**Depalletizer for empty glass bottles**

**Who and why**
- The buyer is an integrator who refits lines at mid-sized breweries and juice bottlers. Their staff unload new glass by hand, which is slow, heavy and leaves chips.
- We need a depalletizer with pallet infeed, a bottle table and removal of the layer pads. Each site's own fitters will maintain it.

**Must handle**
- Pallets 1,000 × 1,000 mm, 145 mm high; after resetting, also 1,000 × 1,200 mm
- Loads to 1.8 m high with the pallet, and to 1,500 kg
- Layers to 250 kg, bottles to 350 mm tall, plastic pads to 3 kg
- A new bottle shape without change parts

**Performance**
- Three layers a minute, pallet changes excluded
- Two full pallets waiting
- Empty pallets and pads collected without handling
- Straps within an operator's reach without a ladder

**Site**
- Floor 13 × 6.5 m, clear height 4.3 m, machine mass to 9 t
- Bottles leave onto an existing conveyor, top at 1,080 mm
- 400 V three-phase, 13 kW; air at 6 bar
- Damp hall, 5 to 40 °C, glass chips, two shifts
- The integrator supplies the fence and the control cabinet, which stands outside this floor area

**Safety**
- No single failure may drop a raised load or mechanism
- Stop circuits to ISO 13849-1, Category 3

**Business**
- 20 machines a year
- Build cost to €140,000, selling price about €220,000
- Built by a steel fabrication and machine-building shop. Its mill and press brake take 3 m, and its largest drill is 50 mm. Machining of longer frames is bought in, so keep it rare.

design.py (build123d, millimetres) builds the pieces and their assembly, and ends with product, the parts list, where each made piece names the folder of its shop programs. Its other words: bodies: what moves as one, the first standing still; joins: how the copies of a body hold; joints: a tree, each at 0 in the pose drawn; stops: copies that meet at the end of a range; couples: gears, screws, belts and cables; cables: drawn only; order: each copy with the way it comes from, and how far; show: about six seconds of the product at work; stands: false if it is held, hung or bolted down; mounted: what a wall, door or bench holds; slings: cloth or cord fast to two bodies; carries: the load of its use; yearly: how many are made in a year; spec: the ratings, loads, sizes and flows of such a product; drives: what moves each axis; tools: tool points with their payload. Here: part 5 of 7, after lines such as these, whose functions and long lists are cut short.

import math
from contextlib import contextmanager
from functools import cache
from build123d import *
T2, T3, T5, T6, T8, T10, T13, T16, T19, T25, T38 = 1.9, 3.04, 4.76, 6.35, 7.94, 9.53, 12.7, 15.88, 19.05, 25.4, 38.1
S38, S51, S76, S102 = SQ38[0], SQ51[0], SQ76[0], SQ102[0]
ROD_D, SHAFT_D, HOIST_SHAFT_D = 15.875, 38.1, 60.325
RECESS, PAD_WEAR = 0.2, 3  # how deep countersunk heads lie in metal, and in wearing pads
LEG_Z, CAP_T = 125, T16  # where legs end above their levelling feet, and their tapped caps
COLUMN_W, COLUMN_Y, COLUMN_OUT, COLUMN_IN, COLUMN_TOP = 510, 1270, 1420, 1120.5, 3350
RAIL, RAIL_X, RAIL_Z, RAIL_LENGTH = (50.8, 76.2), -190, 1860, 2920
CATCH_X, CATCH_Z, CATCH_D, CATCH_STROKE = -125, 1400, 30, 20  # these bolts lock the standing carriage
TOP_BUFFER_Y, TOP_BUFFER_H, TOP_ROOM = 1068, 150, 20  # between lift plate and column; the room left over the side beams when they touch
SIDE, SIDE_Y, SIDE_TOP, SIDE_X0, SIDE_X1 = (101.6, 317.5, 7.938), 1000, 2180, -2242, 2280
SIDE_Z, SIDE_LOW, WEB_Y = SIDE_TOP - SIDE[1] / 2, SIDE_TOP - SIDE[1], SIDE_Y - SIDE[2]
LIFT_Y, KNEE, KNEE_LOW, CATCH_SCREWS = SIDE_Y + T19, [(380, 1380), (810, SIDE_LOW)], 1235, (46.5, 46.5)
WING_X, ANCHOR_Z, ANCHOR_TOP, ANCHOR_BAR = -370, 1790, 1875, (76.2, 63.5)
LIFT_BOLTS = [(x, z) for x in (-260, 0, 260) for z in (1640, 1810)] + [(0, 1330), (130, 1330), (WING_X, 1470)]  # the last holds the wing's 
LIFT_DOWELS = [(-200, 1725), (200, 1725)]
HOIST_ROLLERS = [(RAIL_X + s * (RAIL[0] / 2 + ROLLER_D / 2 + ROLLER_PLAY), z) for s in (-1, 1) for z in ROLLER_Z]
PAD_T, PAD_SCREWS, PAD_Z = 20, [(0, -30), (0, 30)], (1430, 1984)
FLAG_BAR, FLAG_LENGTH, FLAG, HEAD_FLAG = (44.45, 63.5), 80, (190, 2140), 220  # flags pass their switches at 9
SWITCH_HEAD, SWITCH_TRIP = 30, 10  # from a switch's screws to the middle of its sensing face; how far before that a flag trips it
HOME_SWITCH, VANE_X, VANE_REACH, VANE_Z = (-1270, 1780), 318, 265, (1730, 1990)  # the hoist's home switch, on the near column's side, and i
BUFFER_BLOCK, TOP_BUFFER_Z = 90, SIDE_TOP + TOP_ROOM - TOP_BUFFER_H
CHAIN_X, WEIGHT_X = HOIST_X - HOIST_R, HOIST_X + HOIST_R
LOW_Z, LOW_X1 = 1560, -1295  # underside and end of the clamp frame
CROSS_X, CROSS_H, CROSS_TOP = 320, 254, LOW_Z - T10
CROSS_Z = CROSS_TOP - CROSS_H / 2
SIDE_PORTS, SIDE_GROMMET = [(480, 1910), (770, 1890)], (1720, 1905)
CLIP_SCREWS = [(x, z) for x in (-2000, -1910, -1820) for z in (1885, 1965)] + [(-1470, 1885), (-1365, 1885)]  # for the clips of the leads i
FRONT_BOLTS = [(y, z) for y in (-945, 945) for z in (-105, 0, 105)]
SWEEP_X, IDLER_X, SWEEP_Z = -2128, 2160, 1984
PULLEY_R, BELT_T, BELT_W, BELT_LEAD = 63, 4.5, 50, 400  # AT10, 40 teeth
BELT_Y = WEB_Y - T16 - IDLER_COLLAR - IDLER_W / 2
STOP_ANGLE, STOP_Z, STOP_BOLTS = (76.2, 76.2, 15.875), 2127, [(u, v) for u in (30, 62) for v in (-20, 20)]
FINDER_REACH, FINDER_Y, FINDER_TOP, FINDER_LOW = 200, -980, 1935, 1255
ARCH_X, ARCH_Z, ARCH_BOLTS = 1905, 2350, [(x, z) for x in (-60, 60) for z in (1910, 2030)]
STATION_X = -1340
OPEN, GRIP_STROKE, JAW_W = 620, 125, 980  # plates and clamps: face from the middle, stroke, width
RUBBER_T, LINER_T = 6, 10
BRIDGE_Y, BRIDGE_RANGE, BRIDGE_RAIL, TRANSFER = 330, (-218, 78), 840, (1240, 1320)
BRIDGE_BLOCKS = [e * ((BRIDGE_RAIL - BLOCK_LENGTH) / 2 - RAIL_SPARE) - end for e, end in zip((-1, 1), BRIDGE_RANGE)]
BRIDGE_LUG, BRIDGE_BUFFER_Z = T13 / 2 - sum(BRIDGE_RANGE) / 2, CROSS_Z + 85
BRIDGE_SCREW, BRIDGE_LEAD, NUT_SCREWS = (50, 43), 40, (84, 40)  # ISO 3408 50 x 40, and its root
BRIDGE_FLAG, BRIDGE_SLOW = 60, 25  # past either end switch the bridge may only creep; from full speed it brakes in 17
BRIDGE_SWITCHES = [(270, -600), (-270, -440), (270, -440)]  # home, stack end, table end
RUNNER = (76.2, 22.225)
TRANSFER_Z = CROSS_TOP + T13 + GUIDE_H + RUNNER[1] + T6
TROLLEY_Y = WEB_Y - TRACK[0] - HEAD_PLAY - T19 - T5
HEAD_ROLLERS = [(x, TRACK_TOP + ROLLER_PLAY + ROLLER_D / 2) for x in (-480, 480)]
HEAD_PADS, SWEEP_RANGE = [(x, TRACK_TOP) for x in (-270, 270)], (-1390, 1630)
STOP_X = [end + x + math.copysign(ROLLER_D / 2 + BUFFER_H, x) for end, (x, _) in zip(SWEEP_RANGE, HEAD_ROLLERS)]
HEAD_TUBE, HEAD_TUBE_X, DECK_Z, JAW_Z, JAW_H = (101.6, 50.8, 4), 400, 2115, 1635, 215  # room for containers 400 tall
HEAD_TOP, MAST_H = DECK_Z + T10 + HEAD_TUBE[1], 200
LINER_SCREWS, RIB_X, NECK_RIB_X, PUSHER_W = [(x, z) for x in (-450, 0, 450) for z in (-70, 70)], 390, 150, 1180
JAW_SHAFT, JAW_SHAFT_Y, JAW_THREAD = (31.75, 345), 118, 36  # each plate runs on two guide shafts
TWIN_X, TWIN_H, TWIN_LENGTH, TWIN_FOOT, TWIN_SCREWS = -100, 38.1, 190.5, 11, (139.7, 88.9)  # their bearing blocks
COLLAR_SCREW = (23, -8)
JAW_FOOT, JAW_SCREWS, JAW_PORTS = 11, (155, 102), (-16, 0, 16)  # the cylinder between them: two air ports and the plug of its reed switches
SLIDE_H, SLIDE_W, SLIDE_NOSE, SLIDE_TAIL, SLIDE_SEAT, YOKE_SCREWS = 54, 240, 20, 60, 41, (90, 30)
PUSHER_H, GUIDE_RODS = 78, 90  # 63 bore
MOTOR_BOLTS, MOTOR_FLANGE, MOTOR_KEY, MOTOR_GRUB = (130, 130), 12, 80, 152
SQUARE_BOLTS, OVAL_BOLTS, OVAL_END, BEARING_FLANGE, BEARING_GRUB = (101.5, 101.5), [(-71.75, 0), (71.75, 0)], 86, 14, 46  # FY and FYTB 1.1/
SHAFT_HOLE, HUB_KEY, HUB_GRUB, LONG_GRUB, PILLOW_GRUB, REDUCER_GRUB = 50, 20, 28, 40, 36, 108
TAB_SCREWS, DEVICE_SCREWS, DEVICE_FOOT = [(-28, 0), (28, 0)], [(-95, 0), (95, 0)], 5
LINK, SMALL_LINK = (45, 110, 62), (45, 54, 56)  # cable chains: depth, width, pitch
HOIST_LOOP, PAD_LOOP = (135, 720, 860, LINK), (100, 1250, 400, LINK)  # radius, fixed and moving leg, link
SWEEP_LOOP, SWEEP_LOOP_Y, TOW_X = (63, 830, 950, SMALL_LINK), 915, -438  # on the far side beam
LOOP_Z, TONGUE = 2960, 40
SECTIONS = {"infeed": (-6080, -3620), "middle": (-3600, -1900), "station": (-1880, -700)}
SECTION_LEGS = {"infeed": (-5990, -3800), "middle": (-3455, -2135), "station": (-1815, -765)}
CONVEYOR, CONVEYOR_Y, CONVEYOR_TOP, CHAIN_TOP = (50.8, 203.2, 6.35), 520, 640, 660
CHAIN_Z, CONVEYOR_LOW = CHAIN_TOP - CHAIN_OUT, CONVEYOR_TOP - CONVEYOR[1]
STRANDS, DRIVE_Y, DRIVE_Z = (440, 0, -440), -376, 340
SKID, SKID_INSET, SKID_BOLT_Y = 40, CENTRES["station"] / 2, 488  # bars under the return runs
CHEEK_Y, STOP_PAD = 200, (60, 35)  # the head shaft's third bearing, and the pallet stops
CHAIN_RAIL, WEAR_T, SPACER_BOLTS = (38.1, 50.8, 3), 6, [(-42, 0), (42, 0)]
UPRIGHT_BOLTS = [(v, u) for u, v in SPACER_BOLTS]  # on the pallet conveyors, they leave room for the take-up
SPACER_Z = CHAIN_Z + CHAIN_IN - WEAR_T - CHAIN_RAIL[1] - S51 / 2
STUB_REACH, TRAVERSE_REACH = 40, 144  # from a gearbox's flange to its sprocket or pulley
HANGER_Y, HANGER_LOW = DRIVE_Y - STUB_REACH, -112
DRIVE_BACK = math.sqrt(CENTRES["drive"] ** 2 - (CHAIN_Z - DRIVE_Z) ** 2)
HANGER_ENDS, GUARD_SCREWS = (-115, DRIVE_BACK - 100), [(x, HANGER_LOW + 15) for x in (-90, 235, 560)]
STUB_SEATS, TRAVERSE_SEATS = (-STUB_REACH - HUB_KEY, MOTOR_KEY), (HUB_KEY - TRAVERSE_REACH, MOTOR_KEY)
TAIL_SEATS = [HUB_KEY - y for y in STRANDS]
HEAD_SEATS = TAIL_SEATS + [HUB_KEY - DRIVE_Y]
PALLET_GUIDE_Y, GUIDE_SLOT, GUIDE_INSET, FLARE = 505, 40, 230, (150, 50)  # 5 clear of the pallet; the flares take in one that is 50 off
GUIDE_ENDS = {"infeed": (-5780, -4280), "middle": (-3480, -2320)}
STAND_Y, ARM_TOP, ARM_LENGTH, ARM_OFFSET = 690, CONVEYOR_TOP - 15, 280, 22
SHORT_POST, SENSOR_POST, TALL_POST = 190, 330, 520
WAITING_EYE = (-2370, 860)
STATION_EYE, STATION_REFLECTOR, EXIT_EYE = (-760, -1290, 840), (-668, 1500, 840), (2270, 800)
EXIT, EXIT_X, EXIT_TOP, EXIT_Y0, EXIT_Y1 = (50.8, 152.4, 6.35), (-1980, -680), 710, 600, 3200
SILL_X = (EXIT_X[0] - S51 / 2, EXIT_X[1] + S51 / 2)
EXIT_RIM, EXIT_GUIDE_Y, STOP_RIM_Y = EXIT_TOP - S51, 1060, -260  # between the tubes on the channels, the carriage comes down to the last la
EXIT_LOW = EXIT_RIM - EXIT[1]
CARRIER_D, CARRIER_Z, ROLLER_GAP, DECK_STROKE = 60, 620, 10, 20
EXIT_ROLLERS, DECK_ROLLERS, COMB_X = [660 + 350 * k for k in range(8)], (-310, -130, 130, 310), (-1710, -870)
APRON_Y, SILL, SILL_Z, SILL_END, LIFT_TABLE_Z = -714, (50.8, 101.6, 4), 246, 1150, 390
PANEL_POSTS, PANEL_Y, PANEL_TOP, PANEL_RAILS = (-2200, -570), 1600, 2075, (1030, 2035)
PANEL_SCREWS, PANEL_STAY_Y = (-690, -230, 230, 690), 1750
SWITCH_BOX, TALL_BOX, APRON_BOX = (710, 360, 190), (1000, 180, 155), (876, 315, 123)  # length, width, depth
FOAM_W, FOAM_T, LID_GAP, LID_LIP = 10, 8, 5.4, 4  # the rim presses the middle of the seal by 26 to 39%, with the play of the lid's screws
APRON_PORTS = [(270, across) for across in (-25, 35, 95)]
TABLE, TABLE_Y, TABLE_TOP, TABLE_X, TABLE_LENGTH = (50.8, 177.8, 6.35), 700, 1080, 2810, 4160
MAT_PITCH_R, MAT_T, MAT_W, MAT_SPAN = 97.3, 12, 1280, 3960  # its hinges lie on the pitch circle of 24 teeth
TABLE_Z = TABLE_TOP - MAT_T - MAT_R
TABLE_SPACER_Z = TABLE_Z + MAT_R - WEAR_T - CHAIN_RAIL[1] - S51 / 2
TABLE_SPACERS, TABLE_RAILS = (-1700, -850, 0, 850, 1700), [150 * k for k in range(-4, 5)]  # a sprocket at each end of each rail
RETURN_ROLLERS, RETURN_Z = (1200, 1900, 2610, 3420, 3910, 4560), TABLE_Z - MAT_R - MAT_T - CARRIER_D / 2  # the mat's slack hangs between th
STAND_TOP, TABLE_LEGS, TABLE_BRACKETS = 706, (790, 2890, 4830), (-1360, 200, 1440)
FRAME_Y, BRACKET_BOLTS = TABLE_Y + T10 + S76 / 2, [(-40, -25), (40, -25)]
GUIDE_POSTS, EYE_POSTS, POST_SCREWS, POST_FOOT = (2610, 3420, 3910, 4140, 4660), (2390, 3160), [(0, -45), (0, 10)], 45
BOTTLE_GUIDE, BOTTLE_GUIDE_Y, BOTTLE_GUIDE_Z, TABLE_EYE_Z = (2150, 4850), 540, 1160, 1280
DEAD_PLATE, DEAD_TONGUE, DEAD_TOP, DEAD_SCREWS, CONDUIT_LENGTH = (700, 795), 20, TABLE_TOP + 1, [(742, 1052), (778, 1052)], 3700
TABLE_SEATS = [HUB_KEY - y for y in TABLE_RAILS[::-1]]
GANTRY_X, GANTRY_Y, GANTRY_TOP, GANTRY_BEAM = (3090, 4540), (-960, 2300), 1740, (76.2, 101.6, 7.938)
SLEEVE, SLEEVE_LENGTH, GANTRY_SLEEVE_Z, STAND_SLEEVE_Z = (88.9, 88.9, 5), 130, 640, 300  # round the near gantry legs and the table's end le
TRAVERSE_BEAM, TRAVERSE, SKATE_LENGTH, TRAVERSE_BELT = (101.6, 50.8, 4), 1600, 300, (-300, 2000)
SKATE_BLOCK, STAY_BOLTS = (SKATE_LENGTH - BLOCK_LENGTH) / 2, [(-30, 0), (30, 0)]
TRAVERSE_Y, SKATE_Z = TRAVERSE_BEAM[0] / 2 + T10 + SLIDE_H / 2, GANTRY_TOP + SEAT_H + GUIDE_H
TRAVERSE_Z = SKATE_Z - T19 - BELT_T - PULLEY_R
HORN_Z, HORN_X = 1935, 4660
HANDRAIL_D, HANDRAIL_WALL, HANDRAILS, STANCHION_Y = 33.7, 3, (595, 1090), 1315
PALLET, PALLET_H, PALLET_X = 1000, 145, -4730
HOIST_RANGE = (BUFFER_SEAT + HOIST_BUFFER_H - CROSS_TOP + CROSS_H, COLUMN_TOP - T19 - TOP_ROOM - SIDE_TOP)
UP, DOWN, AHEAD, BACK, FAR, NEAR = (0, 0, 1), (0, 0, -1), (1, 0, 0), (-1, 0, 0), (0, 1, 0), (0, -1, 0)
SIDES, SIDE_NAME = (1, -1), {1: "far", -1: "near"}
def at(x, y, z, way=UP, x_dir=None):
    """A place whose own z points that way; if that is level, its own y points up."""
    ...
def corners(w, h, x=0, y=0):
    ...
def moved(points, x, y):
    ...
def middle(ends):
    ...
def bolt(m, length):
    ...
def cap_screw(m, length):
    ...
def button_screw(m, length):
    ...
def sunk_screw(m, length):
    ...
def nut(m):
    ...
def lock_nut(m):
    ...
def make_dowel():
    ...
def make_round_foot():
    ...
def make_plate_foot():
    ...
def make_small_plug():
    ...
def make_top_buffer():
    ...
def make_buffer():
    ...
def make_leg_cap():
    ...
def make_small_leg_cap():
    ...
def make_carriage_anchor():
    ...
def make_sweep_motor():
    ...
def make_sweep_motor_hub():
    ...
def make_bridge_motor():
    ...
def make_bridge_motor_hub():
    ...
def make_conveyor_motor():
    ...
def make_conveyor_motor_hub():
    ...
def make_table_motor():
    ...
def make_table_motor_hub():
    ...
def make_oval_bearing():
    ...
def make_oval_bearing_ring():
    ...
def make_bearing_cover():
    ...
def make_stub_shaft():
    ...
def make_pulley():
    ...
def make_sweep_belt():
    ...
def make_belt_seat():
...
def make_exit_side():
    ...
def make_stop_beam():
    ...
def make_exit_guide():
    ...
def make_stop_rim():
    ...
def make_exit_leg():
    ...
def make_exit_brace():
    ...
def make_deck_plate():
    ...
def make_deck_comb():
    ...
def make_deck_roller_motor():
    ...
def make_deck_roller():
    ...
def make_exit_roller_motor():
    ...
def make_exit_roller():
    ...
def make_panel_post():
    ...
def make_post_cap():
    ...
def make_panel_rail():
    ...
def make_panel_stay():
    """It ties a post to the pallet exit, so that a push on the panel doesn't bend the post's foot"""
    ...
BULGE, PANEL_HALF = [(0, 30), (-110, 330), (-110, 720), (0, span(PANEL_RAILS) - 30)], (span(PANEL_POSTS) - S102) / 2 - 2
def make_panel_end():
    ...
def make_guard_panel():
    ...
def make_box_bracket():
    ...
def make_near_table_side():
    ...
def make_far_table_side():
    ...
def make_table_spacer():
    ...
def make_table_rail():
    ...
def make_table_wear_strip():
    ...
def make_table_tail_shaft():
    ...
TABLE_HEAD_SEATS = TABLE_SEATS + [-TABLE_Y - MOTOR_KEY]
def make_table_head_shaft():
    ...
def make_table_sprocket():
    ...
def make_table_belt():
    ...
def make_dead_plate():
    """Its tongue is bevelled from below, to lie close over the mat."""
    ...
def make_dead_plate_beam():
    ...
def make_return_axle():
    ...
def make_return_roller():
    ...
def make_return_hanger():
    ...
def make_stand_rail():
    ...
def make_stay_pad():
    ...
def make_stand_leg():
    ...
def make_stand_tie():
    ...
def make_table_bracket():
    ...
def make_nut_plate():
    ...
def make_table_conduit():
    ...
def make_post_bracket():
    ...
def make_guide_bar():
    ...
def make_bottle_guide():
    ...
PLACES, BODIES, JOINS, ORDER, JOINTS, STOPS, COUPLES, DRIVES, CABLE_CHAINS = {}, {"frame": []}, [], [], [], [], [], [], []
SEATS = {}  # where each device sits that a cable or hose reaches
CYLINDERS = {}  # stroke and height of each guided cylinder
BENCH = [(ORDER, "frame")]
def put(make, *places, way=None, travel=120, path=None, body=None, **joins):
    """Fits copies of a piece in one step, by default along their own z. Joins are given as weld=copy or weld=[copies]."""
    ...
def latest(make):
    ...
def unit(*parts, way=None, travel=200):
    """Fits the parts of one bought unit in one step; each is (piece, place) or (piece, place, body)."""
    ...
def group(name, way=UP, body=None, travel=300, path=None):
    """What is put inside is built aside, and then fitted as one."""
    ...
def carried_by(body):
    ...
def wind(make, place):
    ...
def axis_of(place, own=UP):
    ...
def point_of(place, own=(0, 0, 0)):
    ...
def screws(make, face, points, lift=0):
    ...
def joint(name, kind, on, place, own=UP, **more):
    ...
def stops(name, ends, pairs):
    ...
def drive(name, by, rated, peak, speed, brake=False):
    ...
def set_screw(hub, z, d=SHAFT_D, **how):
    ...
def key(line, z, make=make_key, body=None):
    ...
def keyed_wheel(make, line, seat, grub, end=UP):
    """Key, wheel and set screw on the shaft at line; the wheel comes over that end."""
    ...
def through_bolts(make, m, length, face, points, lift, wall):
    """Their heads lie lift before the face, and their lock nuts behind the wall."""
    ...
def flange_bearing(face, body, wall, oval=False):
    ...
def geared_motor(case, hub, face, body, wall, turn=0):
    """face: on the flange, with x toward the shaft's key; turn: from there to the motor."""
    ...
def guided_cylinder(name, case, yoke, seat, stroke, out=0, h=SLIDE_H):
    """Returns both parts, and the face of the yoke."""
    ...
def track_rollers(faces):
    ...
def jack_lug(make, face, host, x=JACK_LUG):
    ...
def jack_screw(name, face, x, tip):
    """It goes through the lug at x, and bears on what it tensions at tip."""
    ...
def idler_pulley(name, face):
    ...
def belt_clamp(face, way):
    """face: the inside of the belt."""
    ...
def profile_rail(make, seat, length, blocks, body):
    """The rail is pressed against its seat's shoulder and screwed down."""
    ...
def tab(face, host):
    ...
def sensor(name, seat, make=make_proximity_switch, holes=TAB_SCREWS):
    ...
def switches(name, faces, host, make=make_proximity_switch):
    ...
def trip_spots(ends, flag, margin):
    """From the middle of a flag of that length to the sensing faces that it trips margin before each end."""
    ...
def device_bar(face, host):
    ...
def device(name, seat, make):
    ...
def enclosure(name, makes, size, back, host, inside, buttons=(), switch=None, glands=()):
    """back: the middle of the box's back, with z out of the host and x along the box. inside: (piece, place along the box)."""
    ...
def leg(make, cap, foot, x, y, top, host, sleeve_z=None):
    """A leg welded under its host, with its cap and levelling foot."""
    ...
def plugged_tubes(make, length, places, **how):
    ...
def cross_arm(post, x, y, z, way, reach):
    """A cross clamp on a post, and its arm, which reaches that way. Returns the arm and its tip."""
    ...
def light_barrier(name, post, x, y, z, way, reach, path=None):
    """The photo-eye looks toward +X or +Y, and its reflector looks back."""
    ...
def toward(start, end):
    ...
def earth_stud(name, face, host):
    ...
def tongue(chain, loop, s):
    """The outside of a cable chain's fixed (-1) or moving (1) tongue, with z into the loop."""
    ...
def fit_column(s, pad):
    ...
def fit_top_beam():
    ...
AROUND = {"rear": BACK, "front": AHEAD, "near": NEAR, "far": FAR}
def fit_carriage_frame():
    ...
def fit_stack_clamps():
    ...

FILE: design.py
def fit_bridge():
    line = at(0, 0, CROSS_Z, AHEAD)
    for s in SIDES:
        profile_rail(make_bridge_rail, at(0, s * BRIDGE_Y, CROSS_TOP + T13), BRIDGE_RAIL, BRIDGE_BLOCKS, "bridge")
    flange = line * Pos(0, 0, BRIDGE_LUG)
    screw, ball_nut = unit((make_bridge_screw, line, "bridge screw"), (make_bridge_nut, flange, "bridge"))
    set_screw(flange_bearing(at(-CROSS_X, 0, CROSS_Z, BACK), "bridge screw", T8), BEARING_GRUB, body="bridge screw", path=[(0, 0, 30), (-100, 0, 0)])
    key(line, CROSS_X + MOTOR_KEY, body="bridge screw")
    motor = geared_motor(make_bridge_motor, make_bridge_motor_hub, line * Pos(0, 0, CROSS_X), "bridge screw", T8, 180)
    set_screw(line, CROSS_X + MOTOR_GRUB, body="bridge screw")
    buffers = [put(make_buffer, at(e * BRIDGE_STOP_X, 0, BRIDGE_BUFFER_Z, (-e, 0, 0))) for e in (-1, 1)]
    with group("transfer plate", body="bridge"):
        sheet = put(make_transfer_plate, at(0, 0, TRANSFER_Z - T6 / 2))
        fork = put(make_transfer_fork, flange * Pos(0, 0, -T13 / 2), way=DOWN, weld=sheet)
        for (x, y), spot in zip(BRIDGE_SWITCHES, [0, *trip_spots(BRIDGE_RANGE, BRIDGE_FLAG, BRIDGE_SLOW)]):
            put(make_bridge_flag, at(x - spot, y + SWITCH_HEAD, TRANSFER_Z - T6 - T16 / 2), way=DOWN, weld=sheet)
        for s in SIDES:
            put(make_transfer_runner, at(0, s * BRIDGE_Y, TRANSFER_Z - T6 - RUNNER[1] / 2, AHEAD), way=DOWN)
            screws(sunk_screw(6, 16), at(0, s * BRIDGE_Y, TRANSFER_Z - RECESS), SHEET_SCREWS)
    put(sunk_screw(6, 35), *[at(x, y + s * BRIDGE_Y, TRANSFER_Z - RECESS) for s in SIDES for x, y in RUNNER_SCREWS], body="bridge")
    put(cap_screw(8, 25), *[flange * Pos(x, y, 12) for x, y in corners(*NUT_SCREWS)], body="bridge")
    joint("bridge", "slide", "hoist", flange, range=BRIDGE_RANGE)
    stops("bridge", BRIDGE_RANGE, [(fork, end) for end in buffers])
    joint("bridge screw", "hinge", "hoist", line)
    COUPLES.append({"follows": "bridge screw", "drive": "bridge", "ratio": -360 / BRIDGE_LEAD, "between": [screw, ball_nut], "unit": True})
    drive("bridge", motor, 1930, 3860, 230, brake=True)  # 3.75 N m x 4 x 0.82 on a lead of 40

def fit_head_plate(side, way):
    """The cylinder only pulls.
    The side plates get 2 bar from a regulator on their valves; their collars are set for a layer 1,000 wide, and slide for one of 1,200."""
    name, pusher = side + " plate", way[0] != 0
    seat = at(way[0] * JAW_FRONT, way[1] * JAW_FRONT, DECK_Z, DOWN, way)
    face = at(way[0] * (OPEN + LINER_T), way[1] * (OPEN + LINER_T), JAW_Z + JAW_H / 2, way)
    SEATS[name], CYLINDERS[name] = seat, (GRIP_STROKE, PUSHER_H)
    pair = unit((make_pusher_cylinder, seat), (make_pusher_yoke, seat * Pos(GRIP_STROKE, 0, 0), name))
    screws(cap_screw(8, 20), seat, jaw_screws(), JAW_FOOT)
    for k, y in enumerate((JAW_SHAFT_Y, -JAW_SHAFT_Y), 1):
        with group(f"{name} guide {k}", DOWN):
            bearing = put(make_twin_block, seat * Pos(TWIN_X, y, 0))
            guide = put(make_jaw_shaft, seat * at(GRIP_STROKE + SLIDE_NOSE, y, TWIN_H, AHEAD), travel=200, body=name)
            if not pusher:
                ring = seat * at(TWIN_X + TWIN_LENGTH / 2 + GRIP_STROKE, y, TWIN_H, AHEAD, NEAR)
                collar = put(make_stop_collar, ring, body=name, clamp=guide)
                put(cap_screw(6, 20), ring * at(*COLLAR_SCREW, T16 / 2, NEAR), body=name)
                stops(name, [GRIP_STROKE], [(collar, bearing)])
    screws(cap_screw(5, 20), seat, TWIN_HOLES, TWIN_FOOT)
    with carried_by(name):
        with group(name, DOWN):
            jaw = put(make_pusher_plate, face * Pos(0, 0, T10 / 2))
            for rib, x in ((make_head_rib, RIB_X), (make_neck_rib, NECK_RIB_X)):
                put(rib, *[face * at(s * x, 0, T10, BACK, UP) for s in SIDES], way=way, weld=jaw)
            inside = face * at(0, 0, -LINER_T / 2, DOWN)
            put(make_pusher_liner if pusher else make_head_liner, inside)
            screws(sunk_screw(6, 16), inside, LINER_SCREWS, LINER_T / 2 - RECESS)
        screws(bolt(16, 40), face, JAW_BOLTS, T10)
        screws(cap_screw(8, 20), face, corners(*YOKE_SCREWS, 0, YOKE_RISE), T10)
    joint(name, "slide", "sweep", face * Pos(0, YOKE_RISE), DOWN, range=[0, GRIP_STROKE])
    drive(name, pair, *((1500, 1680) if pusher else (500, 560)), 150)


def fit_head():
    with group("head", AHEAD, "sweep"):
        deck, faces = put(make_head_deck, at(0, 0, DECK_Z + T10 / 2)), {s: at(0, s * TROLLEY_Y, 0, (0, s, 0)) for s in SIDES}
        tubes = put(make_head_tube, *[at(e * HEAD_TUBE_X, 0, HEAD_TOP - HEAD_TUBE[1] / 2, NEAR) for e in SIDES], way=UP, weld=deck)
        put(make_deck_stiffener, *[at(0, s * (JAW_SHAFT_Y + 12), HEAD_TOP - S51 / 2, AHEAD) for s in SIDES], way=UP, weld=[deck, *tubes])
        for s in SIDES:
            trolley = put(make_trolley, at(0, s * (TROLLEY_Y - T19 / 2), DECK_Z, (0, s, 0)), weld=tubes)
            put(make_belt_seat, at(0, s * BELT_Y, SWEEP_Z - PULLEY_R - BELT_T - T19 / 2), way=(0, s, 0), weld=trolley)
            put(make_roller_boss, *[faces[s] * Pos(*spot) for spot in HEAD_ROLLERS], weld=trolley)
        put(make_switch_flag, at(HEAD_FLAG, -TROLLEY_Y - FLAG_BAR[0] / 2, SWEEP_Z, AHEAD), way=NEAR, weld=trolley)
        tab(tongue(SWEEP_LOOP_AT, SWEEP_LOOP, 1) * Pos(0, 0, -T6), put(make_tow_arm, at(TOW_X, SWEEP_LOOP_Y, HEAD_TOP, AHEAD), way=UP, weld=tubes[1]))
        mast = put(make_head_mast, at(-HEAD_TUBE_X, -720, HEAD_TOP, BACK), way=UP, weld=tubes[1])
        put(make_mast_arm, at(-HEAD_TUBE_X + (T10 + S76) / 2, -850, HEAD_TOP + MAST_H - S76 / 2 - 5, NEAR), way=AHEAD, weld=mast)
        switches("head", [at(-HEAD_TUBE_X - T10 / 2, y, HEAD_TOP + 120, BACK) for y in (-660, -737, -814)], mast, make_pressure_switch)  # rear, front and side plates
        enclosure("valve box", (make_switch_box, make_switch_box_end, make_valve_box_lid, make_switch_box_seal), SWITCH_BOX, VALVE_BOX_AT, tubes[1],
                  [(make_valve_island, -90), (make_remote_io, 170)])
        for s in SIDES:
            rollers = track_rollers([faces[s] * Pos(*spot) for spot in HEAD_ROLLERS])
            clamp = belt_clamp(at(0, s * BELT_Y, SWEEP_Z - PULLEY_R), UP)
            for x, z in HEAD_PADS:
                slide_pad(faces[s] * Pos(x, z) * Rot(0, 0, 90))
        for side, way in AROUND.items():
            fit_head_plate(side, way)
    joint("sweep", "slide", "hoist", at(0, 0, HEAD_ROLLERS[0][1], AHEAD), range=SWEEP_RANGE)
    return rollers, clamp


VALVE_BOX_AT = at(-360, 100, HEAD_TOP, UP, NEAR)
SWEEP_LOOP_AT = at(TOW_X - 30 - TONGUE - SWEEP_LOOP[2], SWEEP_LOOP_Y, SIDE_TOP + T6 + SMALL_LINK[0] / 2 + SWEEP_LOOP[0], NEAR, UP)
SWEEP_IDLERS = {s: at(IDLER_X, s * WEB_Y, SWEEP_Z, (0, -s, 0), AHEAD) for s in SIDES}


def slide_pad(face):
    put(make_pad_packer, face * Pos(0, 0, T5 / 2))
    put(make_slide_pad, face * Pos(0, 0, T5 + T19 / 2))
    screws(sunk_screw(8, 35), face, PAD_SCREWS, T5 + T19 - PAD_WEAR)


def fit_sweep_drive(clamp):
    line, pulleys = at(SWEEP_X, 0, SWEEP_Z, NEAR), {}
    bearing = flange_bearing(at(SWEEP_X, -SIDE_Y, SWEEP_Z, NEAR), "sweep shaft", SIDE[2])
    for s in SIDES:
        pulleys[s] = put(make_pulley, line * Pos(0, 0, -s * BELT_Y), way=(0, -s, 0), body="sweep shaft")
    with group("sweep shaft", FAR, "sweep shaft"):
        put(make_sweep_shaft, line)
        for z in SWEEP_SEATS:
            key(line, z)
    motor = geared_motor(make_sweep_motor, make_sweep_motor_hub, at(SWEEP_X, SIDE_Y, SWEEP_Z, FAR, AHEAD), "sweep shaft", SIDE[2])
    set_screw(SEATS["sweep shaft"], MOTOR_GRUB, body="sweep shaft")
    set_screw(bearing, BEARING_GRUB, body="sweep shaft")
    joint("sweep shaft", "hinge", "hoist", line, DOWN)
    for s in SIDES:
        name = f"{SIDE_NAME[s]} sweep idler"
        set_screw(line, LONG_GRUB - s * BELT_Y, body="sweep shaft", path=[(0, 0, 90), (0, -s * 300, 0)])
        idler = idler_pulley(name, SWEEP_IDLERS[s])
        belt = wind(make_sweep_belt, line * Pos(0, 0, -s * BELT_Y))
        COUPLES.append({"follows": name, "drive": "sweep shaft", "between": [idler, pulleys[s]], "belt": belt})
    COUPLES.insert(0, {"follows": "sweep shaft", "drive": "sweep", "ratio": -360 / BELT_LEAD, "between": [pulleys[-1], clamp], "belt": belt})
    drive("sweep", motor, 1100, 3300, 1200, brake=True)  # 4.8 N m x 16 x 0.92 on a radius of 63.7


def fit_lift_plate(s):
    outward, name = (0, s, 0), f"{SIDE_NAME[s]} catch"
    with group(f"{SIDE_NAME[s]} lift plate", outward):
        base = put(make_lift_plate, at(0, s * (SIDE_Y + T19 / 2), ANCHOR_Z, NEAR))
        wing = put(make_wing, at(WING_X, s * LIFT_Y, ANCHOR_Z, (s, 0, 0)), way=outward, weld=base)
        put(make_anchor_block, at(WING_X + (T19 + ANCHOR_BAR[0]) / 2, s * COLUMN_Y, ANCHOR_Z, NEAR), way=AHEAD, weld=wing)
        put(make_buffer_block, at(0, s * (LIFT_Y + BUFFER_BLOCK / 2), TOP_BUFFER_Z - ANCHOR_BAR[1] / 2, outward), weld=base)
        put(make_catch_bush, at(CATCH_X, s * LIFT_Y, CATCH_Z, outward), weld=base)
        bosses = [at(x, s * LIFT_Y, z, outward) for x, z in HOIST_ROLLERS]
        put(make_roller_boss, *bosses, weld=base)
        if s < 0:
            put(make_switch_flag, at(FLAG[0], s * (LIFT_Y + FLAG_BAR[0] / 2), FLAG[1], UP, FAR), way=outward, weld=base)
            put(make_home_vane, at(VANE_X, s * LIFT_Y, VANE_Z[0], AHEAD), way=outward, weld=base)
        # It looks at the side of the taut chain from 10 away; a slack or broken chain falls out of its sight
        sensor(f"{SIDE_NAME[s]} slack switch", tab(at(WING_X + T19 / 2, s * (COLUMN_Y - 68), ANCHOR_Z + 200, AHEAD), wing))
        track_rollers(bosses)
        put(make_top_buffer, at(0, s * TOP_BUFFER_Y, TOP_BUFFER_Z))
        with group(f"{SIDE_NAME[s]} anchor"):
            put(make_carriage_anchor, at(CHAIN_X, s * COLUMN_Y, ANCHOR_TOP))
            put(nut(24), at(CHAIN_X, s * COLUMN_Y, ANCHOR_Z + ANCHOR_BAR[1] / 2), way=DOWN)
        put(lock_nut(24), at(CHAIN_X, s * COLUMN_Y, ANCHOR_Z - ANCHOR_BAR[1] / 2, DOWN))
    put(make_dowel, *[at(x, s * (LIFT_Y - 40), z, outward) for x, z in LIFT_DOWELS], press=base)
    through_bolts(bolt, 16, 55, at(0, s * SIDE_Y, 0, outward), [(-s * x, z) for x, z in LIFT_BOLTS], T19, T13)
    for z, wall, length in zip(PAD_Z, (T13, SIDE[2]), (50, 45)):
        put(make_pad_packer, at(RAIL_X, s * (LIFT_Y + T5 / 2), z, outward))
        put(make_hoist_pad, at(RAIL_X, s * (LIFT_Y + T5 + PAD_T / 2), z, outward))
        put(cap_screw(8, length), *[at(x, s * (SIDE_Y - wall), v, (0, -s, 0)) for x, v in moved(PAD_SCREWS, RAIL_X, z)])
    face = at(CATCH_X, s * (SIDE_Y - T13), CATCH_Z, (0, -s, 0))
    SEATS[name] = face
    with group(name, (0, -s, 0)):
        pair = unit((make_catch_cylinder, face), (make_catch_rod, face, name))
        put(make_catch_bolt, face * at(0, 0, -12, DOWN), body=name)
    screws(cap_screw(6, 80), face, corners(*CATCH_SCREWS), 70)
    joint(name, "slide", "hoist", face, DOWN, range=[0, CATCH_STROKE])
    drive(name, pair, 60, 950, 200)  # back by air; out by its spring, slowly, through the throttle


def fit_front_plate():
    face, x, y = at(SIDE_X0 - T8 / 2, 0, SIDE_Z, BACK), SIDE_X0 - T8 - FINDER_REACH + 20, FINDER_Y + (T10 + ROD_D) / 2
    with group("front", BACK):
        front = put(make_front_plate, face)
        bracket = put(make_finder_bracket, at(SIDE_X0 - T8, FINDER_Y, FINDER_TOP, NEAR), way=BACK, weld=front)
        post = put(make_tall_post, at(x, y, FINDER_LOW + TALL_POST / 2), way=FAR, weld=bracket)
        for seat, make in [(device_bar(at(SIDE_X0, u, SIDE_Z + 70, AHEAD), front), make) for u, make in ((300, make_valve_island), (-300, make_remote_io))]:
            device("carriage", seat, make)
        SEATS["layer finder"] = at(x, y, LOW_Z - 60, UP, toward((x, y), (STATION_X, 0)))  # it looks under the clamps at the middle of the stack
        put(make_layer_finder, SEATS["layer finder"], way=DOWN, clamp=post)
    screws(bolt(10, 20), face, FRONT_BOLTS, T8 / 2)


def fit_carriage():
    with group("carriage", NEAR, "hoist"):
        fit_carriage_frame()
        fit_stack_clamps()
        fit_bridge()
        for s in SIDES:
            fit_lift_plate(s)
        rollers, clamp = fit_head()
        for s in SIDES:
            buffers = []
            for x in STOP_X:
                e = 1 if x > 0 else -1
                stop = at(x, s * WEB_Y, STOP_Z, (0, 0, -s * e), (e, 0, 0))
                with group(f"{SIDE_NAME[s]} {'front' if e > 0 else 'rear'} stop", (0, -s, 0)):
                    put(make_sweep_stop, stop)
                    buffers.append(put(make_buffer, stop * at(0, 52, 0, BACK)))
                put(bolt(8, 20), *[stop * at(u, -SIDE[2], v, NEAR) for u, v in STOP_BOLTS])
        fit_sweep_drive(clamp)
        fit_cable_chain(make_sweep_cable_chain, SWEEP_LOOP_AT, SWEEP_LOOP, "sweep")
        fit_front_plate()
        with group("arch"):
            arch = put(make_arch_bar, at(ARCH_X, 0, ARCH_Z, NEAR))
            for s in SIDES:
                put(make_arch_plate, at(ARCH_X, s * (SIDE_Y + T8 / 2), ARCH_Z, (0, s, 0)), weld=arch)
        for s in SIDES:
            outward, beam = (0, s, 0), latest(make_far_side_beam if s > 0 else make_near_side_beam)
            screws(bolt(8, 20), at(ARCH_X, s * SIDE_Y, 0, outward), ARCH_BOLTS, T8)
            put(make_small_plug, *[at(x, s * SIDE_Y, z, outward) for x, z in SIDE_PORTS], press=beam)
            put(make_grommet, at(SIDE_GROMMET[0], s * SIDE_Y, SIDE_GROMMET[1], outward), press=beam)
        screws(button_screw(6, 10), at(0, -SIDE_Y, 0, NEAR), CLIP_SCREWS)
    # To clear the top beam, the controller keeps the head short of the middle above 880, and over the station above 970, which no layer needs
    joint("hoist", "slide", "frame", at(RAIL_X, 0, ANCHOR_Z), range=HOIST_RANGE, after={"sweep": STATION_X})
    stops("hoist", HOIST_RANGE, [("Bearing beam-1", "Hoist buffer-1"), ("Top buffer-1", "Column shelf-1")])
    stops("sweep", SWEEP_RANGE, zip(rollers, buffers))


def fit_cable_chain(make, place, loop, body):
    chain = wind(make, place)
    for s in SIDES:
        put(cap_screw(5, 10), *[tongue(place, loop, s) * Pos(x, y, DEVICE_FOOT) for x, y in TAB_SCREWS], travel=70, body=body if s > 0 else None)
    CABLE_CHAINS.append([chain, BENCH[-1][1], body])


def fit_portal(pads):
    """Carriage and counterweights stand on props until the chains hang; the order leaves the props out"""
    fit_column(1, pads[1])
    fit_carriage()
    fit_column(-1, pads[-1])
    fit_top_beam()


# ------------------------------------------------------------------------ pallet conveyors


def fit_bed(spacer, rail, xs, ys, centre, z, half, ends_along=None):
    """Spacers with tapped ends, and the rails across them."""
    first = put(spacer, at(xs[0], 0, z, NEAR))
    rails = put(rail, *[at(centre, y, z + (S51 + CHAIN_RAIL[1]) / 2, AHEAD) for y in ys], way=UP, weld=first)
    spacers = [first] + [put(spacer, at(x, 0, z, NEAR), way=DOWN, weld=rails) for x in xs[1:]]
    for x, name in zip(xs, spacers):
        for s in SIDES:
            put(make_spacer_end, at(x, s * (half - T13 / 2), z, (0, s, 0), ends_along), weld=name)
    return spacers, rails


def fit_wear_strips(make, rails, ys, centre, z):
    for rail, y in zip(rails, ys):
        put(make, at(centre, y, z + (S51 + CHAIN_RAIL[1]) / 2, AHEAD), way=UP, clamp=rail)


# A pallet is set down against the infeed's guide and centred by the middle pair; the chains take it straight on to the station's stops
PALLET_GUIDES = {("middle", 1): make_pallet_guide, ("middle", -1): make_pallet_guide, ("infeed", 1): make_infeed_guide}


def fit_conveyor_side(section, make, s):
    name, outward, (tail, head) = f"{SIDE_NAME[s]} {section} side", (0, s, 0), shafts_of(section)
    guide, take_up = PALLET_GUIDES.get((section, s)), at(tail, s * CONVEYOR_Y, CHAIN_Z, outward, AHEAD)
    with group(name, outward):
        side = put(make, at(middle(SECTIONS[section]), s * CONVEYOR_Y, CONVEYOR_TOP - CONVEYOR[1] / 2, (-s, 0, 0)))
        jack_lug(make_grey_jack_lug, take_up, side, OVAL_END + 10)
        if s < 0:
            earth_stud(section, at(head - DRIVE_BACK, -CONVEYOR_Y, CONVEYOR_LOW + 75, NEAR), side)
        for x in SECTION_LEGS[section]:
            post = put(make_conveyor_leg, at(x, s * (CONVEYOR_Y - SILL[0] / 2), (CONVEYOR_LOW + LEG_Z + CAP_T) / 2, UP, FAR), way=DOWN, weld=side)
            put(make_conveyor_leg_cap, at(x, s * (CONVEYOR_Y - SILL[0] / 2), LEG_Z + CAP_T / 2, UP, FAR), way=DOWN, weld=post)
            put(make_plate_foot, at(x, s * (CONVEYOR_Y - SILL[0] / 2), 0), way=DOWN)
        if guide:
            spots = [(x + e * GUIDE_INSET, s * (PALLET_GUIDE_Y + GUIDE_SLOT)) for x, e in zip(GUIDE_ENDS[section], SIDES)]
            put(make_guide_bracket, *[at(x, y, CONVEYOR_TOP + T10 / 2, UP, (s, 0, 0)) for x, y in spots], weld=side)
            put(guide, at(middle(GUIDE_ENDS[section]), s * PALLET_GUIDE_Y, CONVEYOR_TOP + T10, (s, 0, 0)), way=UP)
            screws(bolt(10, 20), at(0, 0, CONVEYOR_TOP + T10 + T5), spots)
        if section == "middle":
            x, z = WAITING_EYE
            arm = put(make_guide_arm, at(x, s * (STAND_Y + 25 + CONVEYOR_Y) / 2, ARM_TOP - T10 / 2), way=outward, weld=side)
            light_barrier("waiting eye", put(make_sensor_post, at(x, s * STAND_Y, ARM_TOP + SENSOR_POST / 2), weld=arm), x, s * STAND_Y, z, (0, -s, 0), 45)
        bearings = [(body, flange_bearing(at(x, s * CONVEYOR_Y, CHAIN_Z, outward), body, CONVEYOR[2], oval=True), latest(make_oval_bearing))
                    for x, body in ((tail, section + " tail"), (head, section + " conveyor"))]
        jack_screw(name, take_up, OVAL_END + 10, OVAL_END)
    screws(bolt(10, 20), at(0, s * CONVEYOR_Y, SPACER_Z, outward, AHEAD), [p for x in spacers_of(section) for p in moved(UPRIGHT_BOLTS, x, 0)])
    return bearings


def fit_conveyor_shaft(make, seats, x, body, third=None):
    """Returns its sprockets by their seats. third: the face of a head shaft's third bearing."""
    line, wheels = at(x, 0, CHAIN_Z, NEAR), {}
    with group(body + " shaft", DOWN if third else NEAR, body):
        put(make, line)
        for seat in sorted(seats):
            if seat not in TAIL_SEATS:
                unit((make_oval_bearing, third, "frame"), (make_oval_bearing_ring, third))
                set_screw(third, BEARING_GRUB)
            wheels[seat] = keyed_wheel(make_sprocket, line, seat, HUB_GRUB)
    if third:
        through_bolts(bolt, 12, 40, third, OVAL_BOLTS, BEARING_FLANGE, T10)
    joint(body, "hinge", "frame", line, DOWN)
    return wheels


def fit_chain_guard(name, face):
    line = at(*point_of(face), AHEAD)
    with group(name + " chain guard", DOWN):
        guard = put(make_chain_guard, line)
        put(make_chain_guard_end, *[line * Pos(0, 0, x + e * T2 / 2) for x, e in zip(HANGER_ENDS, SIDES)], way=UP, weld=guard)
    screws(button_screw(6, 10), face, GUARD_SCREWS, T2)


def fit_conveyor(section, side, rail, strip, chain):
    name, centre, (tail, head), skids = section + " conveyor", middle(SECTIONS[section]), shafts_of(section), inside_shafts(section, [SKID_INSET])
    face, body = at(head - DRIVE_BACK, HANGER_Y, DRIVE_Z, NEAR), section + " motor"
    with group(name):
        spacers, rails = fit_bed(make_conveyor_spacer, rail, spacers_of(section), STRANDS, centre, SPACER_Z, CONVEYOR_Y - CONVEYOR[2], UP)
        put(make_motor_hanger, face * Pos(0, 0, -T13 / 2), way=DOWN, weld=spacers[-2:])
        if section == "infeed":
            put(make_tread_plate, *[at(centre, s * 195, SPACER_Z + S51 / 2, AHEAD) for s in SIDES], way=UP, weld=spacers)
        if section == "station":  # the eye looks up at the pallet's leading board and slows the chains, which run on until it stands at the stops
            for s in SIDES:
                stop = put(make_pallet_stop, at(head, s * CHEEK_Y, CHAIN_Z, NEAR), way=AHEAD, weld=spacers[-1])
                put(make_pallet_stop_face, at(STATION_X + (PALLET + T10) / 2, s * CHEEK_Y, CHAIN_TOP + STOP_PAD[1] / 2, BACK), way=UP, weld=stop)
            sensor("stop eye", tab(at(spacers_of(section)[-1], -220, SPACER_Z + S51 / 2, UP, NEAR), spacers[-1]), make_stop_eye)
        else:
            put(make_bearing_cheek, at(head, -CHEEK_Y, CHAIN_Z, NEAR), way=AHEAD, weld=spacers[-1])
        fit_wear_strips(strip, rails, STRANDS, centre, SPACER_Z)
        heads = fit_conveyor_shaft(make_head_shaft, HEAD_SEATS, head, name, at(head, -CHEEK_Y - T10 / 2, CHAIN_Z, NEAR))
        bearings = fit_conveyor_side(section, side, 1)
        tails = fit_conveyor_shaft(make_tail_shaft, TAIL_SEATS, tail, section + " tail")
        put(make_return_bar, *[at(x, 0, CONVEYOR_LOW + CONVEYOR[2] + SKID / 2, NEAR) for x in skids])
        for turning, seat, housing in bearings + fit_conveyor_side(section, side, -1):
            set_screw(seat, BEARING_GRUB, body=turning)
            put(make_bearing_cover, seat, press=housing)
        screws(bolt(8, 30), at(0, 0, CONVEYOR_LOW, DOWN), [(x, s * SKID_BOLT_Y) for x in skids for s in SIDES])
        motor, pinion = stub_drive(make_conveyor_motor, make_conveyor_motor_hub, make_stub_shaft, (make_sprocket, face * at(0, 0, 0, DOWN), -STUB_SEATS[0], HUB_GRUB),
                                   face, body, T13, 0 if section == "station" else 180)
        joint(body, "hinge", "frame", face, DOWN)
        strands = [wind(chain, at(tail, y, CHAIN_Z, NEAR)) for y in STRANDS]
        link = wind(make_drive_chain, face * Pos(0, 0, -STUB_REACH) * Rot(0, 0, math.degrees(math.atan2(CHAIN_Z - DRIVE_Z, DRIVE_BACK))))
        fit_chain_guard(section, face)
    COUPLES.append({"follows": section + " tail", "drive": name, "between": [tails[TAIL_SEATS[0]], heads[TAIL_SEATS[0]]], "belt": strands[0]})
    COUPLES.append({"follows": body, "drive": name, "between": [pinion, heads[HEAD_SEATS[-1]]], "belt": link})
    drive(name, motor, 375, 750, 150)  # 7.5 N m x 56 x 0.9; 200 mm/s


def stub_drive(case, hub, stub, wheel, face, body, wall, turn=0):
    """A geared motor with a stub shaft and a wheel behind the plate that it is screwed to. wheel: as keyed_wheel takes it."""
    pair = geared_motor(case, hub, face, body, wall, turn)
    with group(body + " stub", axis_of(face, DOWN), body):
        put(stub, face)
        pinion = keyed_wheel(*wheel)
        key(face, MOTOR_KEY)
    set_screw(face, MOTOR_GRUB, body=body)
    return pair, pinion


def motor_roller(name, makes, xs, y, z, wall):
    line = at(middle(xs), y, z, AHEAD)
    pair = unit((makes[0], line), (makes[1], line, name), way=UP)
    for x, way in zip(xs, (BACK, AHEAD)):
        put(bolt(8, 20), at(x + way[0] * wall, y, z, way))
    joint(name, "hinge", BENCH[-1][1], line, DOWN)
    drive(name, pair, 4, 12, 380)


APRON_BOX_AT = at(STATION_X, APRON_Y - T6, 495, NEAR, BACK)  # its lid stays under the near clamp's shelf when the hoist buffers are squeezed


def fit_station():
    xs, sill_top = SILL_X, SILL_Z + SILL[1] / 2
    with group("station frame"):
        bearer = put(make_deck_bearer, at(middle(EXIT_X), PUSHER_H / 2 + T13 / 2, SILL_Z, NEAR))
        sills = [put(make_sill, at(x, (SILL_END + APRON_Y) / 2, SILL_Z, NEAR), way=way, weld=bearer) for x, way in zip(xs, (BACK, AHEAD))]
        sides, legs = [], {y: [] for y in (1750, 3100)}
        for x, web, sill, make in zip(xs, EXIT_X, sills, (make_exit_side, make_stop_beam)):
            post = put(make_sill_post, at(x, 850, (sill_top + EXIT_LOW) / 2), weld=sill)
            sides.append(put(make, at(web, EXIT_Y0, EXIT_RIM - EXIT[1] / 2, NEAR), way=UP, weld=post))
            for y in (-650, 700) if web == EXIT_X[1] else (700,):
                leg(make_sill_stub, make_small_leg_cap, make_plate_foot, x, y, sill_top - SILL[1], sill)
            for y in legs:
                legs[y].append(leg(make_exit_leg, make_small_leg_cap, make_plate_foot, x, y, EXIT_LOW, sides[-1]))
        for y, pair in legs.items():
            put(make_exit_brace, at(middle(EXIT_X), y, SILL_Z, AHEAD), way=FAR, weld=pair)
        stands = {}
        guides = [put(make_exit_guide, at(x, (EXIT_GUIDE_Y + EXIT_Y1) / 2, EXIT_RIM + S51 / 2, NEAR), way=UP, weld=side) for x, side in zip(xs, sides)]
        put(make_stop_rim, at(xs[1], (APRON_Y + STOP_RIM_Y) / 2, EXIT_RIM + S51 / 2, NEAR), way=UP, weld=sides[1])
        for x, side, e in zip(xs, guides, (-1, 1)):
            put(make_stay_pad, at(x, PANEL_STAY_Y, EXIT_TOP + T13 / 2, UP, FAR), weld=side)
            arm = put(make_guide_arm, at(x + e * 75, EXIT_EYE[0] + 18, EXIT_TOP + T10 / 2, UP, FAR), weld=side)
            stands[x + e * 140] = put(make_short_post, at(x + e * 140, EXIT_EYE[0], EXIT_TOP + T10 + SHORT_POST / 2), weld=arm)
        reflector_post = put(make_short_post, at(*STATION_REFLECTOR[:2], EXIT_TOP + SHORT_POST / 2), weld=guides[1])
        apron = put(make_apron, at(STATION_X, APRON_Y - T6 / 2, SILL_Z, NEAR), weld=sills + sides[1:])
        leg(make_apron_leg, make_small_leg_cap, make_plate_foot, -1660, APRON_Y - T6 - S51 / 2, APRON_LEG_TOP, apron)
        enclosure("apron box", (make_apron_box, make_apron_box_end, make_apron_box_lid, make_apron_box_seal), APRON_BOX, APRON_BOX_AT, apron,
                  [(make_remote_io, -100), (make_valve_island, 200)], switch=at(-57, -27, 0, UP, NEAR))
        put(make_small_plug, *[APRON_BOX_AT * Pos(x, -across, APRON_BOX[2] + LID_GAP + T2) for x, across in APRON_PORTS], press=latest(make_apron_box_lid))
        pair, face = guided_cylinder("roller deck", make_deck_cylinder, make_deck_yoke, at(middle(COMB_X), PUSHER_H / 2, DECK_FRONT, NEAR, UP), DECK_STROKE, h=PUSHER_H)
        with carried_by("roller deck"):
            with group("deck frame"):
                deck = put(make_deck_plate, at(middle(COMB_X), 0, LIFT_TABLE_Z + T10 / 2))
                put(make_deck_comb, *[at(x + e * T6 / 2, 0, CARRIER_Z, AHEAD) for x, e in zip(COMB_X, (-1, 1))], way=UP, weld=deck)
            screws(cap_screw(8, 20), face, corners(*YOKE_SCREWS), T10)
        for (x, post), way in zip(stands.items(), (AHEAD, BACK)):
            light_barrier("exit eye", post, x, *EXIT_EYE, way, 100)
        for k, y in enumerate(EXIT_ROLLERS, 1):
            motor_roller(f"exit roller {k}", (make_exit_roller_motor, make_exit_roller), EXIT_X, y, CARRIER_Z + DECK_STROKE, EXIT[2])
    joint("roller deck", "slide", "frame", face, range=[0, DECK_STROKE])
    drive("roller deck", pair, 1680, 1870, 100)
    return reflector_post


def fit_deck_rollers():
    with carried_by("roller deck"):
        for k, y in enumerate(DECK_ROLLERS, 1):
            motor_roller(f"deck roller {k}", (make_deck_roller_motor, make_deck_roller), COMB_X, y, CARRIER_Z, T6)


BUTTON_BOX_AT = at(PANEL_POSTS[0] - S102 / 2, PANEL_Y + 60, 1560, BACK, UP)

def fit_guard_panel():
    y = PANEL_Y - (S102 - S51) / 2
    with group("guard panel"):
        posts = [put(make_panel_post, at(PANEL_POSTS[0], PANEL_Y, (PANEL_TOP + LEG_Z + CAP_T) / 2))]
        rails = put(make_panel_rail, *[at(middle(PANEL_POSTS), y + 8, z, AHEAD) for z in PANEL_RAILS], weld=posts[0])
        posts.append(put(make_panel_post, at(PANEL_POSTS[1], PANEL_Y, (PANEL_TOP + LEG_Z + CAP_T) / 2), way=AHEAD, weld=rails))
        for x, sill, post, e in zip(PANEL_POSTS, SILL_X, posts, SIDES):
            put(make_panel_stay, at(sill, PANEL_STAY_Y, EXIT_TOP + T13 + T10 / 2, (0, 0, e), (e, 0, 0)), way=FAR, weld=post)
            put(make_post_cap, at(x, PANEL_Y, LEG_Z + CAP_T / 2), way=DOWN, weld=post)
            put(make_plate_foot, at(x, PANEL_Y, 0, UP, FAR), way=DOWN)
        put(make_box_bracket, at(PANEL_POSTS[0] - S102 / 2, PANEL_Y, 1190, NEAR), way=BACK, weld=posts[0])
        enclosure("button box", (make_switch_box, make_switch_box_end, make_button_box_lid, make_switch_box_seal), SWITCH_BOX, BUTTON_BOX_AT, posts[0],
                  [(make_remote_io, 0)], (make_stop_button, *[make_green_button] * 3))
        device("guard", device_bar(at(PANEL_POSTS[1], PANEL_Y + S102 / 2, 1250, FAR), posts[1]), make_air_unit)
        with group("guard sheet", NEAR):
            line = at(middle(PANEL_POSTS), y + 8 - S51 / 2, PANEL_RAILS[0], AHEAD)
            put(make_panel_end, *[line * Pos(0, 0, s * (PANEL_HALF - T3 / 2)) for s in SIDES], way=FAR, weld=put(make_guard_panel, line))
        screws(button_screw(6, 10), at(middle(PANEL_POSTS), y + 8 - S51 / 2, 0, NEAR), [(x, z) for x in PANEL_SCREWS for z in PANEL_RAILS], T2)
    for x in SILL_X:
        screws(bolt(10, 20), at(x, PANEL_STAY_Y, EXIT_TOP + T13 + T10, UP, FAR), STAY_BOLTS)


# ------------------------------------------------------------------------ bottle table


def fit_bottle_guide(s):
    outward, inward, y, tip, arms = (0, s, 0), (0, -s, 0), TABLE_Y + T19 / 2, BOTTLE_GUIDE_Y + 10 + T6, []
    for k, x in enumerate(EYE_POSTS + GUIDE_POSTS):
        make, height = (make_sensor_post, SENSOR_POST) if x in EYE_POSTS else (make_short_post, SHORT_POST)
        face = at(x, s * y, TABLE_Z, outward)
        with group(f"{SIDE_NAME[s]} guide post {k + 1}", outward):
            post = put(make, at(x, s * y, TABLE_Z + POST_FOOT + height / 2), weld=put(make_post_bracket, face))
        screws(cap_screw(6, 25), face, POST_SCREWS, T19 / 2)
        arms.append(cross_arm(post, x, s * y, BOTTLE_GUIDE_Z, inward, y - tip)[0])
        if x in EYE_POSTS:  # layer clear of the head, layer at the pad remover
            light_barrier(f"table eye {k}", post, x, s * y, TABLE_EYE_Z, inward, 90)
    line = at(middle(BOTTLE_GUIDE), s * (tip - T6 / 2), BOTTLE_GUIDE_Z, (-s, 0, 0))
    put(make_bottle_guide, line, way=inward, clamp=put(make_guide_bar, line, way=inward, weld=arms))


def fit_table_side(make, s, lines):
    """Returns the hubs that it carries, each with its body and the place of its set screw."""
    outward, hubs = (0, s, 0), []
    with group(f"{SIDE_NAME[s]} table side", outward):
        side = put(make, at(TABLE_X, s * TABLE_Y, TABLE_Z, AHEAD))
        put(make_nut_plate, *[at(TABLE_X + x, s * (TABLE_Y - TABLE[2] - T13 / 2), TABLE_Z, (0, -s, 0)) for x in TABLE_BRACKETS], weld=side)
        put(make_return_hanger, *[at(x, s * (TABLE_Y - T6 / 2), RETURN_Z, NEAR) for x in RETURN_ROLLERS], way=DOWN, weld=side)
        for body, line in lines.items():
            if s > 0 and body == "table":
                geared_motor(make_table_motor, make_table_motor_hub, line * at(0, 0, -TABLE_Y, DOWN), body, TABLE[2])
                hubs.append((body, SEATS[body], MOTOR_GRUB))
            else:
                hubs.append((body, flange_bearing(at(line.position.X, s * TABLE_Y, TABLE_Z, outward), body, TABLE[2]), BEARING_GRUB))
    screws(bolt(10, 20), at(TABLE_X, s * TABLE_Y, TABLE_SPACER_Z, outward), [p for x in TABLE_SPACERS for p in moved(SPACER_BOLTS, x, 0)])
    return hubs


def fit_table():
    wheels, lines = {}, {body: at(TABLE_X + e * MAT_SPAN / 2, 0, TABLE_Z, NEAR) for body, e in (("table", 1), ("table tail", -1))}
    with group("bottle table", travel=380):
        rails, legs = {}, {}
        for s in SIDES:
            with group(f"{SIDE_NAME[s]} table stand", (0, s, 0)):
                rails[s] = put(make_stand_rail, at(middle(TABLE_LEGS[::2]), s * FRAME_Y, STAND_TOP - S76 / 2, AHEAD))
                legs[s] = [leg(make_stand_leg, make_leg_cap, make_round_foot, x, s * FRAME_Y, STAND_TOP - S76, rails[s], STAND_SLEEVE_Z if x == TABLE_LEGS[-1] else None) for x in TABLE_LEGS]
                brackets = put(make_table_bracket, *[at(TABLE_X + x, s * (TABLE_Y + T10 / 2), TABLE_Z, (0, -s, 0)) for x in TABLE_BRACKETS], weld=rails[s])
                if s < 0:
                    put(make_stay_pad, *[at(x, -FRAME_Y, STAND_TOP + T13 / 2) for x in GANTRY_X], weld=rails[s])
                earth_stud(f"{SIDE_NAME[s]} table", at(TABLE_LEGS[0] + 300 if s > 0 else GANTRY_X[0] + 150, s * (FRAME_Y + S76 / 2), STAND_TOP - 14, (0, s, 0), BACK), rails[s])
                plugged_tubes(make_table_conduit, CONDUIT_LENGTH, [at(TABLE_X, s * (TABLE_Y - HANDRAIL_D / 2), 790, AHEAD)], way=(0, -s, 0), weld=brackets)
            if s > 0:
                ties = [put(make_stand_tie, *[at(x, 0, z, NEAR) for z in (400, 580)], weld=post) for x, post in zip(TABLE_LEGS, legs[s])]
        JOINS.extend([tie, post, "weld"] for pair, post in zip(ties, legs[-1]) for tie in pair)
        device("table", device_bar(at(TABLE_LEGS[1], FRAME_Y + S76 / 2, 480, FAR), legs[1][1]), make_remote_io)
        with group("table conveyor"):
            _, bed = fit_bed(make_table_spacer, make_table_rail, [TABLE_X + x for x in TABLE_SPACERS], TABLE_RAILS, TABLE_X, TABLE_SPACER_Z, TABLE_Y - TABLE[2])
            fit_wear_strips(make_table_wear_strip, bed, TABLE_RAILS, TABLE_X, TABLE_SPACER_Z)
            hubs = fit_table_side(make_near_table_side, -1, lines)
            for (body, line), make in zip(lines.items(), (make_table_head_shaft, make_table_tail_shaft)):
                with group(body + " shaft", FAR, body):
                    put(make, line)
                    wheels[body] = [keyed_wheel(make_table_sprocket, line, seat, HUB_GRUB) for seat in TABLE_SEATS]
                joint(body, "hinge", "frame", line, DOWN)
            key(lines["table"], TABLE_HEAD_SEATS[-1], body="table")
            for body, face, grub in hubs + fit_table_side(make_far_table_side, 1, lines):
                set_screw(face, grub, body=body)
            belt = wind(make_table_belt, lines["table tail"])
            for k, x in enumerate(RETURN_ROLLERS, 1):
                line = at(x, 0, RETURN_Z, NEAR)
                unit((make_return_axle, line), (make_return_roller, line, f"mat idler {k}"), way=DOWN)
                for s in SIDES:
                    put(bolt(8, 20), at(x, s * TABLE_Y, RETURN_Z, (0, s, 0)))
                joint(f"mat idler {k}", "hinge", "frame", line)
        with group("dead plate"):
            sheet = put(make_dead_plate, at(DEAD_PLATE[0], 0, DEAD_TOP, AHEAD))
            put(make_dead_plate_beam, at(DEAD_PLATE[0] + S38 / 2, 0, DEAD_TOP - T3 - S38 / 2, NEAR), way=DOWN, weld=sheet)
        for s in SIDES:
            outward = (0, s, 0)
            put(cap_screw(10, 35), *[at(TABLE_X + x + u, s * (TABLE_Y + T10), TABLE_Z + v, outward) for x in TABLE_BRACKETS for u, v in BRACKET_BOLTS])
            put(button_screw(6, 10), *[at(x, s * (TABLE_Y + T3), z, outward) for x, z in DEAD_SCREWS])
            fit_bottle_guide(s)
    COUPLES.append({"follows": "table tail", "drive": "table", "between": [wheels["table tail"][1], wheels["table"][1]], "belt": belt})
    drive("table", [latest(make_table_motor), latest(make_table_motor_hub)], 185, 370, 150)  # 3.75 N m x 56 x 0.9; 255 mm/s


# ------------------------------------------------------------------------ pad remover

TRAVERSE_IDLER = at(GANTRY_X[1] - S76 / 2, TRAVERSE_BELT[0], TRAVERSE_Z, BACK)
PAD_LOOP_AT = Location(Plane((HORN_X, TRAVERSE_Y - PAD_LOOP[2] - TONGUE, HORN_Z - T6 - LINK[0] / 2 - PAD_LOOP[0]), UP, AHEAD))
